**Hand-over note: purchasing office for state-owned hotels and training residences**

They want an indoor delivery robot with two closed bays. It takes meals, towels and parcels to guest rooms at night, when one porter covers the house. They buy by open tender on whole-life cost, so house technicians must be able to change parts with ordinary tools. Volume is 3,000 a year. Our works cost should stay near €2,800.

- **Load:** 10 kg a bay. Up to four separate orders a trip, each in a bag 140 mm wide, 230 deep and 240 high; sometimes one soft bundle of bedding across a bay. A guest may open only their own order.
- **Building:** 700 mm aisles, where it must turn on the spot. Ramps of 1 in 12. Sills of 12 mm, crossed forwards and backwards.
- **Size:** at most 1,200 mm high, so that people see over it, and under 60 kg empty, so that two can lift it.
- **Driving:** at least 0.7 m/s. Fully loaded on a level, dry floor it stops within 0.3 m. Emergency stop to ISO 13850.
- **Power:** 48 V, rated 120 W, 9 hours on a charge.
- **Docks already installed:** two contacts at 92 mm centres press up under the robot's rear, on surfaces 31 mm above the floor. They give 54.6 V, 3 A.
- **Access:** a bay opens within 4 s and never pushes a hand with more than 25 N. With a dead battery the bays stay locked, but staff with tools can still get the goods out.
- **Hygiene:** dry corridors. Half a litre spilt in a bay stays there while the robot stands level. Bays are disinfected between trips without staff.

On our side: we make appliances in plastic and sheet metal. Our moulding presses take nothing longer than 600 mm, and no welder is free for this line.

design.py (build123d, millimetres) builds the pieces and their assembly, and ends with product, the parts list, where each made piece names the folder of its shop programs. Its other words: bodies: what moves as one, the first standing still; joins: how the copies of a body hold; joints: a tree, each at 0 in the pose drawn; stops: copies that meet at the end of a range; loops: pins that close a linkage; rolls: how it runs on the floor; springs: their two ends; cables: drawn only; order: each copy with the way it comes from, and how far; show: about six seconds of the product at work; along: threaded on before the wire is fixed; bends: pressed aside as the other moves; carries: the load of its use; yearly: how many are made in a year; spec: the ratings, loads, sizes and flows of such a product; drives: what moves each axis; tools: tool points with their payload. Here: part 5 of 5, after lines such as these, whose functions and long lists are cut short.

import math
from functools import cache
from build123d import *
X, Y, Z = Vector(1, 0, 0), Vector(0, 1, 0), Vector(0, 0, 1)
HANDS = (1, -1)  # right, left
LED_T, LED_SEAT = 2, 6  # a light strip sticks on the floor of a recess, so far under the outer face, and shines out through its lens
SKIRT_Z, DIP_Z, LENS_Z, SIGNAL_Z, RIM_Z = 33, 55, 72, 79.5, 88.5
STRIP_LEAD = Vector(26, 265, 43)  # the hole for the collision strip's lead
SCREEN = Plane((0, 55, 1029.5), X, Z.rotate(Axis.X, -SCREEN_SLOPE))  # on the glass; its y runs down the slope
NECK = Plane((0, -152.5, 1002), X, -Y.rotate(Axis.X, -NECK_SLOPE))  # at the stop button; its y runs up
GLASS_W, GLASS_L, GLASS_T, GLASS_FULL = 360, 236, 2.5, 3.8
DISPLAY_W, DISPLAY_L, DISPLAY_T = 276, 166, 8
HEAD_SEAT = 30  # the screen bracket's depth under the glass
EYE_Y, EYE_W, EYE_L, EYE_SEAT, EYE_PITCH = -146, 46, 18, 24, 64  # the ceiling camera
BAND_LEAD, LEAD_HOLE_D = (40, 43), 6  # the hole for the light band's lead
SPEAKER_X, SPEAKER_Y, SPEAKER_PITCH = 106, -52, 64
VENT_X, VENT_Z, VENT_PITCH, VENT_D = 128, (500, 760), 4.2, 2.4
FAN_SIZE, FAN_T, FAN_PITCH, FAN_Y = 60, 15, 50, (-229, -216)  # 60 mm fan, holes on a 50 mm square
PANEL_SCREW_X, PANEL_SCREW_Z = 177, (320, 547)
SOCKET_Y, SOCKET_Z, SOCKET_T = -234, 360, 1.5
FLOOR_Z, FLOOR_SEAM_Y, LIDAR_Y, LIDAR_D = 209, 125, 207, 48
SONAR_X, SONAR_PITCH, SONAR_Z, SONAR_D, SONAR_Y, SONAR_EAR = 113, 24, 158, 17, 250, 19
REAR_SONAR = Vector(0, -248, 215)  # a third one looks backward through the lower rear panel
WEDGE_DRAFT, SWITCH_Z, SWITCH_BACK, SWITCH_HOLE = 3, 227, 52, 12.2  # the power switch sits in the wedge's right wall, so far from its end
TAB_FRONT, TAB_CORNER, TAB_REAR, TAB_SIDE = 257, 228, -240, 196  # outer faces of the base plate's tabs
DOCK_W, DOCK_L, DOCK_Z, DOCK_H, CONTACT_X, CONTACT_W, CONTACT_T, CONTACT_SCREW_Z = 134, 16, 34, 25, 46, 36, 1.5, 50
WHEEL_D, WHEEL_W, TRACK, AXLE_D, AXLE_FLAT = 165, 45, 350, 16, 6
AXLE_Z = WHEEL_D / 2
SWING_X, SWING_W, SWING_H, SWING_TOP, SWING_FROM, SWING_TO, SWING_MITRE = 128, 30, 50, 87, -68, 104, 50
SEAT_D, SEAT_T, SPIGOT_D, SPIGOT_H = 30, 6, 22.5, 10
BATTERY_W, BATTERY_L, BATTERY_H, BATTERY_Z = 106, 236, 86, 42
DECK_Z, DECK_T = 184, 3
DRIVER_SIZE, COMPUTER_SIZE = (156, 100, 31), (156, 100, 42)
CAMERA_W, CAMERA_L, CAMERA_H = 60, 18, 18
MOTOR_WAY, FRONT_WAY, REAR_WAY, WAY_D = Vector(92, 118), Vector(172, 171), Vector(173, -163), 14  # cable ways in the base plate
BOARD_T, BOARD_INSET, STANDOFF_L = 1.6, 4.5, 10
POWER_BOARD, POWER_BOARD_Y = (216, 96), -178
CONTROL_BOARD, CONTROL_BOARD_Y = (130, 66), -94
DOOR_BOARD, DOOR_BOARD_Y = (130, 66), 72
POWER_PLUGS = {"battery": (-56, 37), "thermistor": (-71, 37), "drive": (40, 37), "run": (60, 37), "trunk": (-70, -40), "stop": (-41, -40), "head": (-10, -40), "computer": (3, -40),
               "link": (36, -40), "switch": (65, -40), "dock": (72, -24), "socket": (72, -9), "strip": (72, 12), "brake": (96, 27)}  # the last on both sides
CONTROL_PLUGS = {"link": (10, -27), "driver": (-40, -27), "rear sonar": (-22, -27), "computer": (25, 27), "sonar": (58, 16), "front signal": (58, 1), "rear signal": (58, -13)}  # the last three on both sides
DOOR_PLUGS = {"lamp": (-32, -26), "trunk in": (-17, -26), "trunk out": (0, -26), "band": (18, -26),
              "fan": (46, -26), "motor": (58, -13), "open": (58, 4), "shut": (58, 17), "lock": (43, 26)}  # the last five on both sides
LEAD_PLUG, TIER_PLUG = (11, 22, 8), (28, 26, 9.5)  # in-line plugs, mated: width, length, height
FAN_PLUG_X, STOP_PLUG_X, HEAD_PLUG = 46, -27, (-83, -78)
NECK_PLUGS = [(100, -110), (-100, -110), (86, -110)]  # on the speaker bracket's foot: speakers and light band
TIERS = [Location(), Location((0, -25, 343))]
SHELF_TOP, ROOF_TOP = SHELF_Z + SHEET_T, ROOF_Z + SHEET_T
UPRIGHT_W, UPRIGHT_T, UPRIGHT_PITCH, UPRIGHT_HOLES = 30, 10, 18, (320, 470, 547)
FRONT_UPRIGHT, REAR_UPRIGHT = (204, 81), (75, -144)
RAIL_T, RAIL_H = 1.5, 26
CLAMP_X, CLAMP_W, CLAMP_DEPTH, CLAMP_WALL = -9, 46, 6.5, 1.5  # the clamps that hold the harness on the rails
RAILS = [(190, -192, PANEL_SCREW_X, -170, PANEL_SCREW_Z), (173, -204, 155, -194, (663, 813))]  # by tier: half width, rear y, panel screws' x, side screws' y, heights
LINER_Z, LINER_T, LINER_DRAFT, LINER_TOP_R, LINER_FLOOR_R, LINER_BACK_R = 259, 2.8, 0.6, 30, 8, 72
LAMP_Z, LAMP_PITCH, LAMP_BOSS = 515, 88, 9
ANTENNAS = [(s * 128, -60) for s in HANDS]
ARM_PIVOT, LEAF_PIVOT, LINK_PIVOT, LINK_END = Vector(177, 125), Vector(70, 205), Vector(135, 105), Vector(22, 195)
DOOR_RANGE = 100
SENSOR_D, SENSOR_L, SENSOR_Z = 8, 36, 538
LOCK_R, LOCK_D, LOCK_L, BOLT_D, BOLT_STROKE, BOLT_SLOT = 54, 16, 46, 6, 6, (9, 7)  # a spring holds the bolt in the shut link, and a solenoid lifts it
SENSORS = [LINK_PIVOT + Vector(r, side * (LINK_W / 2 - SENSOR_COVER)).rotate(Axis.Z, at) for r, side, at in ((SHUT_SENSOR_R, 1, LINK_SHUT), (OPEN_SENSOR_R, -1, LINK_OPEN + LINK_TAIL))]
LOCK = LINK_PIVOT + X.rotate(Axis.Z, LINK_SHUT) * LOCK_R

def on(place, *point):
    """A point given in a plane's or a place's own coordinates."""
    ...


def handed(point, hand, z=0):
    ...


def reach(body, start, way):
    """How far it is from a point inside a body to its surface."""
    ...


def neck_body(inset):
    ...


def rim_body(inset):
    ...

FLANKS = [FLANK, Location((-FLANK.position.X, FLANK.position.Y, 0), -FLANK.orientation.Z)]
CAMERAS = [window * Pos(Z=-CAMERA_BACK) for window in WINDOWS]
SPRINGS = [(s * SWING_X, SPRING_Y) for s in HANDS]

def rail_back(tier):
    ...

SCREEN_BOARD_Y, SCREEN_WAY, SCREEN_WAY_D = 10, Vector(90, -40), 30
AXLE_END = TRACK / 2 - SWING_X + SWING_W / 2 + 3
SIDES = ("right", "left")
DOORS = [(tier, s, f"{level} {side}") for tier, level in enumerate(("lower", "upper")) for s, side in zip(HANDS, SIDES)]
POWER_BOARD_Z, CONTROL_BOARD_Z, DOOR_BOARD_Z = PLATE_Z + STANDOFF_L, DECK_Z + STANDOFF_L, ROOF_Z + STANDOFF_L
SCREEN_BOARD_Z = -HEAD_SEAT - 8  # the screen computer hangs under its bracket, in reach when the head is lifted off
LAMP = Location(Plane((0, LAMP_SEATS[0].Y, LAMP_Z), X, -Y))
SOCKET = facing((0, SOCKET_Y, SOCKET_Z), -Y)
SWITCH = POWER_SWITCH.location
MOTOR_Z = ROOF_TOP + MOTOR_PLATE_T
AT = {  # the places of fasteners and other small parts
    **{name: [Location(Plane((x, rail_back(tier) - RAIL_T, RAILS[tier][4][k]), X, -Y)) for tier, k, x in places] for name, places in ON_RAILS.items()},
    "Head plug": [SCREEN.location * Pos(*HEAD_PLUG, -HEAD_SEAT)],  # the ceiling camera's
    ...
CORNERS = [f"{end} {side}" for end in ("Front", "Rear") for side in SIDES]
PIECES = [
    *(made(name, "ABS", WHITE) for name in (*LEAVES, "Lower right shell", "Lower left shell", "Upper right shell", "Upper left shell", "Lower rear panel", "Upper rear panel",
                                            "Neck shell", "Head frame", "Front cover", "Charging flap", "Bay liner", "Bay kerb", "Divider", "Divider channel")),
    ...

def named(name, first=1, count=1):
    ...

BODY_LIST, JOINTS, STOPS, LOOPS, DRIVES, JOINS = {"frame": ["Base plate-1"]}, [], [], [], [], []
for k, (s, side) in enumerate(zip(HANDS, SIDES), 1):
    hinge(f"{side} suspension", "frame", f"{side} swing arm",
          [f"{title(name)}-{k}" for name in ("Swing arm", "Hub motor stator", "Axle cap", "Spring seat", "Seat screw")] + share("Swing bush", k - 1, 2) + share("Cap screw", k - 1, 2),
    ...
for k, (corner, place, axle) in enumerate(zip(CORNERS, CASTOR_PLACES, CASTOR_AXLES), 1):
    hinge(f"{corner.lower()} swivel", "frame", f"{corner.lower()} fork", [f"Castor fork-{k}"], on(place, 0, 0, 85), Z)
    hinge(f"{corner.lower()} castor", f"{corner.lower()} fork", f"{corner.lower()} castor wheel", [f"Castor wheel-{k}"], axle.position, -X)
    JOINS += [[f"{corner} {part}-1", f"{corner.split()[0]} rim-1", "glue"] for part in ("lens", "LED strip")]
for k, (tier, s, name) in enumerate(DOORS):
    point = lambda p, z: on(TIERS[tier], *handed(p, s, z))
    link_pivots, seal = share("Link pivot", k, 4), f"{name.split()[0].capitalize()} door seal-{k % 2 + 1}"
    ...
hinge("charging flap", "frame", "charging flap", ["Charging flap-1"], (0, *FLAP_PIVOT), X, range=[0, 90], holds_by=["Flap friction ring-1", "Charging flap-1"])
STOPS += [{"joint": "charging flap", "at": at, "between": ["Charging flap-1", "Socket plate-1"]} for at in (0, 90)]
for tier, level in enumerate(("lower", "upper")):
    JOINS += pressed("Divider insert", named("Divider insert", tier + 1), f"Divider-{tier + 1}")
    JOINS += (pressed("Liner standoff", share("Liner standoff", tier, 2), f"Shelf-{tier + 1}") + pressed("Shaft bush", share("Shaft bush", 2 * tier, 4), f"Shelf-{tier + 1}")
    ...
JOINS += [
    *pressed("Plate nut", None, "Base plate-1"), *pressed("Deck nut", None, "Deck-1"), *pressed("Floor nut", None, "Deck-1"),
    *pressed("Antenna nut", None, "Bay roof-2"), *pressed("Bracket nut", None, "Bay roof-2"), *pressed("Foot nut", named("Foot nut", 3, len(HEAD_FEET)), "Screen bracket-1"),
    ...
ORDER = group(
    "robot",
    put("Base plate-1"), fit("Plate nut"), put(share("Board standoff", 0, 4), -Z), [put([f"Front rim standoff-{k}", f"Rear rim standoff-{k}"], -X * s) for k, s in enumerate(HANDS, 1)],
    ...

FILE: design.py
# ---------------------------------------------------------------- the harness
# Rails
#   48 V    battery (12 Ah, own protection board), through the power board's 20 A fuse: battery lead, 2.5 mm2, XT60
#   48 V    drive rail, 15 A peak, through a 20 A DC relay with a precharge switch to the motor driver: drive lead, 2.5 mm2, XT60. A diode returns braking current to the battery,
#           and from 57 V a chopper burns it (139 W)
#   24 V    3 A converter: both door boards on the trunk (0.75 mm2 and the CAN pair, Micro-Fit 3.0), and the relays' coils
#   24 V    door motors' rail, 1.6 A, from that converter through the stop button (0.33 mm2, JST XH) and a diode: a core and a return of its own in the trunk
#   12 V    3.5 A converter: navigation computer with its lidar, and screen computer with its display (0.75 mm2 each)
#   5 V     3 A converter: control board on the link cable; each door board makes its own 5 V, and each controller its 3.3 V
#   54.6 V  charge, 3 A, from the dock contacts or the socket, through a diode each, a shunt and a 5 A fuse (1 mm2)
# Loads and inputs
#   2 hub motors with Hall sensors and encoders    motor driver, 7.5 A peak each, bridges off under 36 V; one hybrid cable out of each axle
#   2 drag relays                                  power board; with the drive rail under 20 V they put 4.7 ohm on each phase: the robot can be pushed, and loaded it rolls down 5 degrees
#                                                  at 0.7 m/s; a three-core lead each to the driver's motor terminals
#   4 door motors with encoders                    a DRV8870 each on the door boards, held to 0.4 A, with a shunt that the controller reads; six cores each
#   4 door locks with bolt contacts                door boards: low-side switches, on to unlock; four cores each
#   8 door sensors, 4 fans, 2 ultraviolet lamps    door boards: divided inputs and low-side switches; a lead each. A lamp is lit only while both its leaves are shut and bolted
#   light band                                     upper door board; three cores
#   stop button and collision strip                in series to the driver's quick-stop input, which brakes the wheels at once; a second later a timer drops the drive relay.
#                                                  Its ramp is 1.3 m/s2, 0.25 m from full speed: 69 N empty and 95 N loaded, where castors lift or tyres skid at 107 N.
#                                                  The button cuts the door motors at once, and its second contact goes to the controller, which may bridge the strip for two seconds to back off
#   power switch                                   the converters' enable line; two cores
#   battery thermistor                             power board, two cores; to the controller with the charge current and the voltages of battery, drive rail, dock and socket
#   3 sonars, 4 turn signals                       control board; a lead each
#   motor driver, navigation computer              control board, by CAN and RS-232
#   lidar, 2 depth cameras, screen computer        navigation computer, by Ethernet and USB
#   display, ceiling camera, speakers, antennas    screen computer
# Each lead is drawn to its socket, pad or contact; the plug or lug at its end is left out
BEND = 3.5  # a bend's radius, in diameters


def cable(d, *corners, finish="black rubber", moving=None):
    """A cable along straight runs with rounded corners. moving: the body that carries its start, and how many of its corners."""
    points, radius = [Vector(p) for p in corners], BEND * d
    ways = [(b - a).normalized() for a, b in zip(points, points[1:])]
    through = [(0, points[0], ways[0])]
    for k, (p, a, b) in enumerate(zip(points[1:], ways, ways[1:]), 1):
        half = math.radians(a.get_angle(b)) / 2
        middle = [(k, p + (b - a).normalized() * radius * (1 / math.cos(half) - 1), (a + b).normalized())] if half > 0.4 else []
        through += [(k, p - a * radius * math.tan(half), a), *middle, (k, p + b * radius * math.tan(half), b)]
    body, count = moving or ("frame", 0)
    return {"d": d, "finish": finish, "through": [[body if k <= count else "frame", list(p), list(way)] for k, p, way in (*through, (len(points), points[-1], ways[-1]))]}


def plug(board, name, z, hand=1):
    """From a plug on the power or control board straight up to z."""
    plugs, y, low = {"power": (POWER_PLUGS, POWER_BOARD_Y, POWER_BOARD_Z), "control": (CONTROL_PLUGS, CONTROL_BOARD_Y, CONTROL_BOARD_Z)}[board]
    return [Vector(hand * plugs[name][0], y + plugs[name][1], height) for height in (low + BOARD_T, z)]


def door_plug(tier, name, hand=1):
    """The side-entry plugs of a door board."""
    x, y = DOOR_PLUGS[name]
    return on(TIERS[tier], hand * x, DOOR_BOARD_Y + y, PLUG_Z)


def screen_plug(x, y, depth, high=BOARD_T):
    """From so far under the glass up to a socket of the screen computer."""
    return [on(SCREEN, x, SCREEN_BOARD_Y + y, z) for z in (-depth, SCREEN_BOARD_Z - high)]


def plug_end(name, k, end, x=0):
    """Where a lead leaves an in-line plug."""
    _, length, high = TIER_PLUG if name == "Tier plug" else LEAD_PLUG
    return on(AT[name][k], x, end * length / 2, high / 2)


def out_of(name, k, end, run):
    """From there straight out."""
    return [plug_end(name, k, end) + AT[name][k].y_axis.direction * end * v for v in (0, run)]


def through_bracket(k, run, depth):
    """From a plug on the screen bracket down through the grommet."""
    start, turn = out_of("Head plug", k, 1, run)
    return [start, turn, turn - SCREEN.z_dir * (depth - HEAD_SEAT + LEAD_PLUG[2] / 2)]


def on_rail(tier, x):
    """A cord's end on the back of a tier's top rail."""
    back = on(TIERS[tier], x, REAR_UPRIGHT[1] - UPRIGHT_T / 2 - RAIL_T).Y
    return [Vector(x, back - off, RAILS[tier][4][1]) for off in (10, 0)]


def service_loop(hand, x):
    """A lead to the screen computer lies in a bight behind the screen bracket: the head lifts 150 before it is unplugged from below."""
    return on_side(hand, (x, LANE_Y[1], 884), (x, -164, NECK_HIGH), (x, -112, NECK_HIGH), (108, -112, 975), (108, -72, 975), (x + 4, -72, NECK_HIGH), (x + 4, -20, NECK_HIGH))


def on_side(hand, *points):
    return [Vector(hand * x, y, z) for x, y, z in points]

def to_signal(hole, way):
    """Down through a way in the base plate, and out to the corner's LED strip."""
    turn = hole + Z * SIGNAL_Z
    return [hole + Z * LOW_RUN, turn, turn + way * reach(rim_body(LED_SEAT), turn, way)]


def up_the_back(x):
    """Through the lower rail's clamp, and out past the upper shelf."""
    return [(x, LANE_Y[0], 296), (x, LANE_Y[0], 345), (x, LANE_Y[1], 560)]


def through_neck(x, z):
    """Up through the top rail's clamp, and in through the speaker bracket's window."""
    return [(x, LANE_Y[1], 884), (x, -164, z), (x, -75, z)]


PLUG_Z, LOW_RUN, LIDAR_RUN, BRAKE_RUN, DECK_RUN, HIGH_RUN = DOOR_BOARD_Z + BOARD_T + 3.4, 143, 149, 160, 168, 219  # the heights at which the cables run
LANE_Y = [rail_back(tier) - RAIL_T - CLAMP_WALL - CLAMP_DEPTH / 2 for tier in (0, 1)]
NECK_LOW, NECK_HIGH, SCREEN_RUN, CORD_Z = 932, 945, -22, ROOF_TOP + 6
DRIVER_END, COMPUTER_END = DRIVER_SIZE[1] / 2, COMPUTER_SIZE[1] / 2
BAND_TURN = on(NECK, *BAND_LEAD, -35)
DOCK_PLUG = plug("power", "dock", 0)[0]
CABLES = [
    cable(6, *plug("power", "battery", 160), (-30, -102, 160), (-30, -102, BATTERY_Z + BATTERY_H), finish="red rubber"),
    cable(6, *plug("power", "drive", DECK_RUN), (POWER_PLUGS["drive"][0], -DRIVER_END, DECK_RUN), finish="red rubber"),
    cable(5, *plug("power", "socket", 160), (100, -215, 160), (100, -215, 250), (0, -198, 300), (0, -198, SOCKET_Z), on(SOCKET, 0, 0, -16), finish="red rubber"),
    *(cable(3, DOCK_PLUG - Y * s * 2, DOCK_PLUG + Vector(0, -s * 2, rise), (72, -238, DOCK_PLUG.Z + rise), (s * CONTACT_X, TAB_REAR + CONTACT_T / 2, DOCK_PLUG.Z + rise),
            (s * CONTACT_X, TAB_REAR + CONTACT_T / 2, DOCK_Z + DOCK_H), finish=finish) for s, rise, finish in ((1, 22, "red rubber"), (-1, 36, "black rubber"))),
    cable(3, *plug("power", "switch", SWITCH_Z), (135, -165, SWITCH_Z), on(SWITCH, 0, 0, -44), on(SWITCH, 0, 0, -24)),
    cable(3, *plug("power", "strip", LOW_RUN), (72, -118, LOW_RUN), (48, -90, LOW_RUN), (48, 244, LOW_RUN), (STRIP_LEAD.X, 256, LOW_RUN), STRIP_LEAD - Y * 9, STRIP_LEAD + Y * reach(rim_body(0), STRIP_LEAD, Y)),
    cable(3, *plug("power", "run", DECK_RUN), (POWER_PLUGS["run"][0], -DRIVER_END, DECK_RUN), finish="yellow rubber"),
    cable(2.5, *plug("power", "thermistor", LOW_RUN), (-42, -85, LOW_RUN), (-42, -85, BATTERY_Z + BATTERY_H)),
    cable(4.5, *plug("power", "stop", 245), *up_the_back(STOP_PLUG_X), plug_end("Stop plug", 0, -1), finish="yellow rubber"),
    cable(4.5, plug_end("Stop plug", 0, 1), (STOP_PLUG_X, LANE_Y[1], 840), (-38, LANE_Y[1], 884), *(on(NECK, *p) for p in ((-38, -70, -16), (-38, -28, -22), (-38, 0, -38), (-10, 0, -38))), finish="yellow rubber"),
    cable(6, *plug("power", "link", HIGH_RUN), *plug("control", "link", HIGH_RUN)[::-1], finish="grey rubber"),
    cable(5, *plug("power", "computer", HIGH_RUN), (-8, -150, HIGH_RUN), (-8, -COMPUTER_END, HIGH_RUN)),
    cable(5, *plug("power", "head", 240), *up_the_back(-8), plug_end("Tier plug", 0, -1, -8)),
    cable(5, plug_end("Tier plug", 0, 1, -8), *service_loop(-1, 8), *screen_plug(-37.5, -32, 80, 8.6)),
    cable(5, (46, -COMPUTER_END, HIGH_RUN), (46, -190, HIGH_RUN), (46, -190, 255), *up_the_back(9), plug_end("Tier plug", 0, -1, 9), finish="blue rubber"),
    cable(5, plug_end("Tier plug", 0, 1, 9), *service_loop(1, 9), *screen_plug(37.5, -32, 80, 8.6), finish="blue rubber"),
    cable(5.5, *plug("power", "trunk", 195), (-17, LANE_Y[0] - 4, 262), (-17, LANE_Y[0], 296), (-17, LANE_Y[0], PLUG_Z), door_plug(0, "trunk in"), finish="grey rubber"),
    cable(5.5, door_plug(0, "trunk out"), (0, LANE_Y[1], PLUG_Z), plug_end("Tier plug", 0, -1), finish="grey rubber"),
    cable(5.5, plug_end("Tier plug", 0, 1), *through_neck(0, NECK_LOW), (-17, -22, NECK_LOW), door_plug(1, "trunk in") - Y * 22, door_plug(1, "trunk in"), finish="grey rubber"),
    cable(3, *plug("control", "computer", 210), (CONTROL_PLUGS["computer"][0], -COMPUTER_END, 210)),
    # The rear sonar's lead lies in a bight over it, so that the panel comes away far enough for a hand
    cable(3, *plug("control", "rear sonar", REAR_SONAR.Z), (-22, -229, REAR_SONAR.Z), (-22, -229, 280), (22, REAR_SONAR.Y + 6, 280), REAR_SONAR + Vector(22, 6, 12)),
    cable(3, *plug("control", "driver", HIGH_RUN), (-96, -111, HIGH_RUN), (-96, -111, DECK_RUN), (-60, -125, DECK_RUN), (-60, -DRIVER_END, DECK_RUN)),
    cable(4, (0, LIDAR_Y, DECK_Z), *((x, y, LIDAR_RUN) for x, y in ((0, LIDAR_Y), (-50, 160), (-50, 0), (-96, -50), (-96, -78))), (-96, -78, HIGH_RUN), (-40, -78, HIGH_RUN), (-40, -COMPUTER_END, HIGH_RUN),
          finish="blue rubber"),
    cable(2.5, door_plug(0, "lamp"), (-32, -165, PLUG_Z), (-32, -165, LAMP_Z), on(LAMP, -32, 0, 2)),
    cable(2.5, door_plug(1, "lamp"), door_plug(1, "lamp") - Y * 22, (-28, -25, NECK_LOW), (-19, -75, NECK_LOW), (-19, -162, NECK_LOW), on(TIERS[1] * LAMP, -19, 0, 18), on(TIERS[1] * LAMP, -19, 0, 2)),
    cable(3, *out_of("Neck plug", 2, 1, 70), (60, -29, 941), (DOOR_PLUGS["band"][0], -29, 941), door_plug(1, "band") - Y * 18, door_plug(1, "band")),
    cable(3, *out_of("Neck plug", 2, -1, 17), on(NECK, NECK_PLUGS[2][0], -10, -46), BAND_TURN, BAND_TURN + NECK.z_dir * reach(neck_body(LED_SEAT), BAND_TURN, NECK.z_dir)),
    cable(3, *out_of("Head plug", 0, -1, 23), *(on(SCREEN, 16, EYE_Y + y, -29) for y in (34, 16))),
    cable(3, *through_bracket(0, 29, 56), *screen_plug(-42, 8, 56)),
    # The display's lead lies in a loop on the bracket, so that the display is plugged in beside the head
    cable(2.5, on(SCREEN, 60, 40, -GLASS_T - DISPLAY_T), *(on(SCREEN, x, y, SCREEN_RUN) for x, y in ((60, 40), (-60, 40), (-60, 0), (84, 0), (84, -34))), on(SCREEN, 84, -34, -56), *screen_plug(42, 8, 56)),
]
for k, (s, side) in enumerate(zip(HANDS, SIDES)):
    CABLES += [
        cable(7, *on_side(s, (TRACK / 2 - AXLE_END, 0, AXLE_Z), (82, 0, AXLE_Z), (86, 60, 74), (MOTOR_WAY.X, MOTOR_WAY.Y, 72), (MOTOR_WAY.X, MOTOR_WAY.Y, DECK_RUN), (45, 85, DECK_RUN), (45, DRIVER_END, DECK_RUN)),
              moving=(f"{side} swing arm", 1)),
        cable(5, *plug("power", "brake", BRAKE_RUN, s), *on_side(s, *((x, y, BRAKE_RUN) for x, y in ((71, -125), (71, 82), (28, 82), (28, DRIVER_END))))),
        cable(3, *plug("control", "sonar", 211, s), *on_side(s, (85, -78, 211), (85, -78, LOW_RUN), (78, 190, LOW_RUN), (SONAR_X, 210, SONAR_Z), (SONAR_X, SONAR_Y - 12, SONAR_Z))),
        cable(3, *plug("control", "front signal", 211, s), *on_side(s, (96, -93, 211), (96, -93, LOW_RUN), (106, 150, LOW_RUN)), *to_signal(handed(FRONT_WAY, s), Y)),
        cable(3, *plug("control", "rear signal", 211, s), *on_side(s, (84, -107, 211), (84, -107, LOW_RUN)), *to_signal(handed(REAR_WAY, s), -Y)),
        cable(4, *on_side(s, (14, COMPUTER_END, 198), (14, 150, 198)), on(FLANKS[k], s * 20, -52, 198), *(on(CAMERAS[k], s * 20, -CAMERA_H / 2 - y, 5) for y in (10.5, 0))),
        cable(2.5, *out_of("Fan plug", k, 1, PLUG_Z - PANEL_SCREW_Z[1] - LEAD_PLUG[1] / 2), door_plug(0, "fan", s)),
        cable(2.5, *out_of("Fan plug", 2 + k, 1, 20), *on_side(s, (26, -189, 870), (26, -162, NECK_LOW), (26, -90, NECK_LOW), (42, -25, NECK_LOW)), door_plug(1, "fan", s) - Y * 22, door_plug(1, "fan", s)),
        cable(2.5, *out_of("Neck plug", k, -1, 16), *(on(NECK, s * SPEAKER_X, SPEAKER_Y + y, z) for y, z in ((45, -45), (45, -26), (18, -26)))),
        # The leads of speaker and antenna lie in bights under the screen bracket, long enough for the lifted head
        cable(2.5, *out_of("Neck plug", k, 1, 60), *on_side(s, (100, -5, 943), (100, 80, 943), (146, 80, 943), (146, -28, 950), (50, -28, 958)), *screen_plug(s * 50, -16, 66)),
        cable(2, *(on(TIERS[1], ANTENNAS[k][0], ANTENNAS[k][1] + y, ROOF_TOP + 5) for y in (6, 60)), *on_side(s, (136, 10, 952), (136, 70, 952), (114, 70, 954), (114, -15, 962), (76, -15, 962)),
              *screen_plug(s * 50, 22, 68)),
        # The locks' release cords are tied to the rails behind the rear panels
        cable(1.2, *on_side(s, (LOCK.X, LOCK.Y - LOCK_D / 2, CORD_Z), (LOCK.X, -160, CORD_Z)), *on_rail(0, s * LOCK.X), finish="red plastic"),
        cable(1.2, *(on(TIERS[1], s * LOCK.X, y, CORD_Z) for y in (LOCK.Y - LOCK_D / 2, 20)), *on_side(s, (48, -25, 926), (48, -80, 926), (13, -100, 926), (13, -164, 934), (13, -167, 895), (55, -167, 875)),
              *on_rail(1, s * 55), finish="red plastic"),
    ]
    for tier, place in enumerate(TIERS):
        (shut_x, shut_y, _), (open_x, open_y, _), top = *SENSORS, SENSOR_Z + SENSOR_L
        CABLES += [cable(d, *(on(place, *p) for p in on_side(s, *way)), door_plug(tier, name, s) + X * s * 24, door_plug(tier, name, s)) for name, d, way in (
            ("motor", 4, [(ARM_PIVOT.X, ARM_PIVOT.Y - 71, MOTOR_Z + 12.5), (ARM_PIVOT.X, 38, MOTOR_Z + 12.5), (110, 38, PLUG_Z)]),
            ("shut", 3, [(shut_x, shut_y, top), (shut_x, shut_y, top + 13), (shut_x, 89, top + 13)]),
            ("open", 3, [(open_x, open_y, top), (open_x, open_y, top + 13), (112, 76, top + 13)]))]
        CABLES.append(cable(3, *(on(place, s * LOCK.X, LOCK.Y - y, PLUG_Z) for y in (LOCK_D / 2, 21)), door_plug(tier, "lock", s) + Y * 20, door_plug(tier, "lock", s)))
        # A fan's lead hangs in a loop, so that its panel comes away far enough for a hand
        start, turn = out_of("Fan plug", 2 * tier + k, -1, 112)
        CABLES.append(cable(2.5, start, turn, *((s * 110, FAN_Y[tier] + FAN_T / 2, z) for z in (turn.Z, VENT_Z[tier] - FAN_SIZE / 2))))
product = {
    "name": "Hotel delivery robot",
    "yearly": 3000,
    "pieces": {name: piece for entry in PIECES for name, piece in entry.items()},
    "bodies": BODY_LIST,
    "joins": JOINS,
    "joints": JOINTS,
    "stops": STOPS,
    "loops": LOOPS,
    "bends": [named(f"{level} door seal", 1, 2) for level in ("Lower", "Upper")],
    "drives": DRIVES,
    "springs": [{"copy": f"Suspension spring-{k + 1}", "from": [f"{side} swing arm", [x, y, SWING_TOP + SEAT_T]], "to": ["frame", [x, y, DECK_Z - SEAT_T]]} for k, (side, (x, y)) in enumerate(zip(SIDES, SPRINGS))],
    "rolls": {"along": list(Y), "wheels": [[f"{side} wheel", f"Tyre-{k}"] for k, side in enumerate(SIDES, 1)] + [[f"{corner.lower()} castor", f"Castor wheel-{k}"] for k, corner in enumerate(CORNERS, 1)]},
    "cables": CABLES,
    "order": ORDER,
    "tools": [{"on": f"Bay liner-{k + 1}", "at": list(on(tier, 0, 40, LINER_Z + LINER_T)), "payload_kg": 10} for k, tier in enumerate(TIERS)],
    "carries": [{"on": [f"Bay liner-{k}"], "newtons": 100} for k in (1, 2)],
    "show": [{"move": {"roll": 500}, "seconds": 1.2}, {"move": {f"{name} lock": BOLT_STROKE for _, _, name in DOORS}, "seconds": 0.2},
             {"light": True, "move": {f"{name} door": DOOR_RANGE for _, _, name in DOORS}, "seconds": 2.8}, {"move": {f"{name} door": 0 for _, _, name in DOORS}, "seconds": 2.8},
             {"move": {f"{name} lock": 0 for _, _, name in DOORS}, "seconds": 0.2}],
    "spec": {"size": [549, 459, 1081], "grams": 48000, "volts": 48, "watts": 120, "run_hours": 9},
}
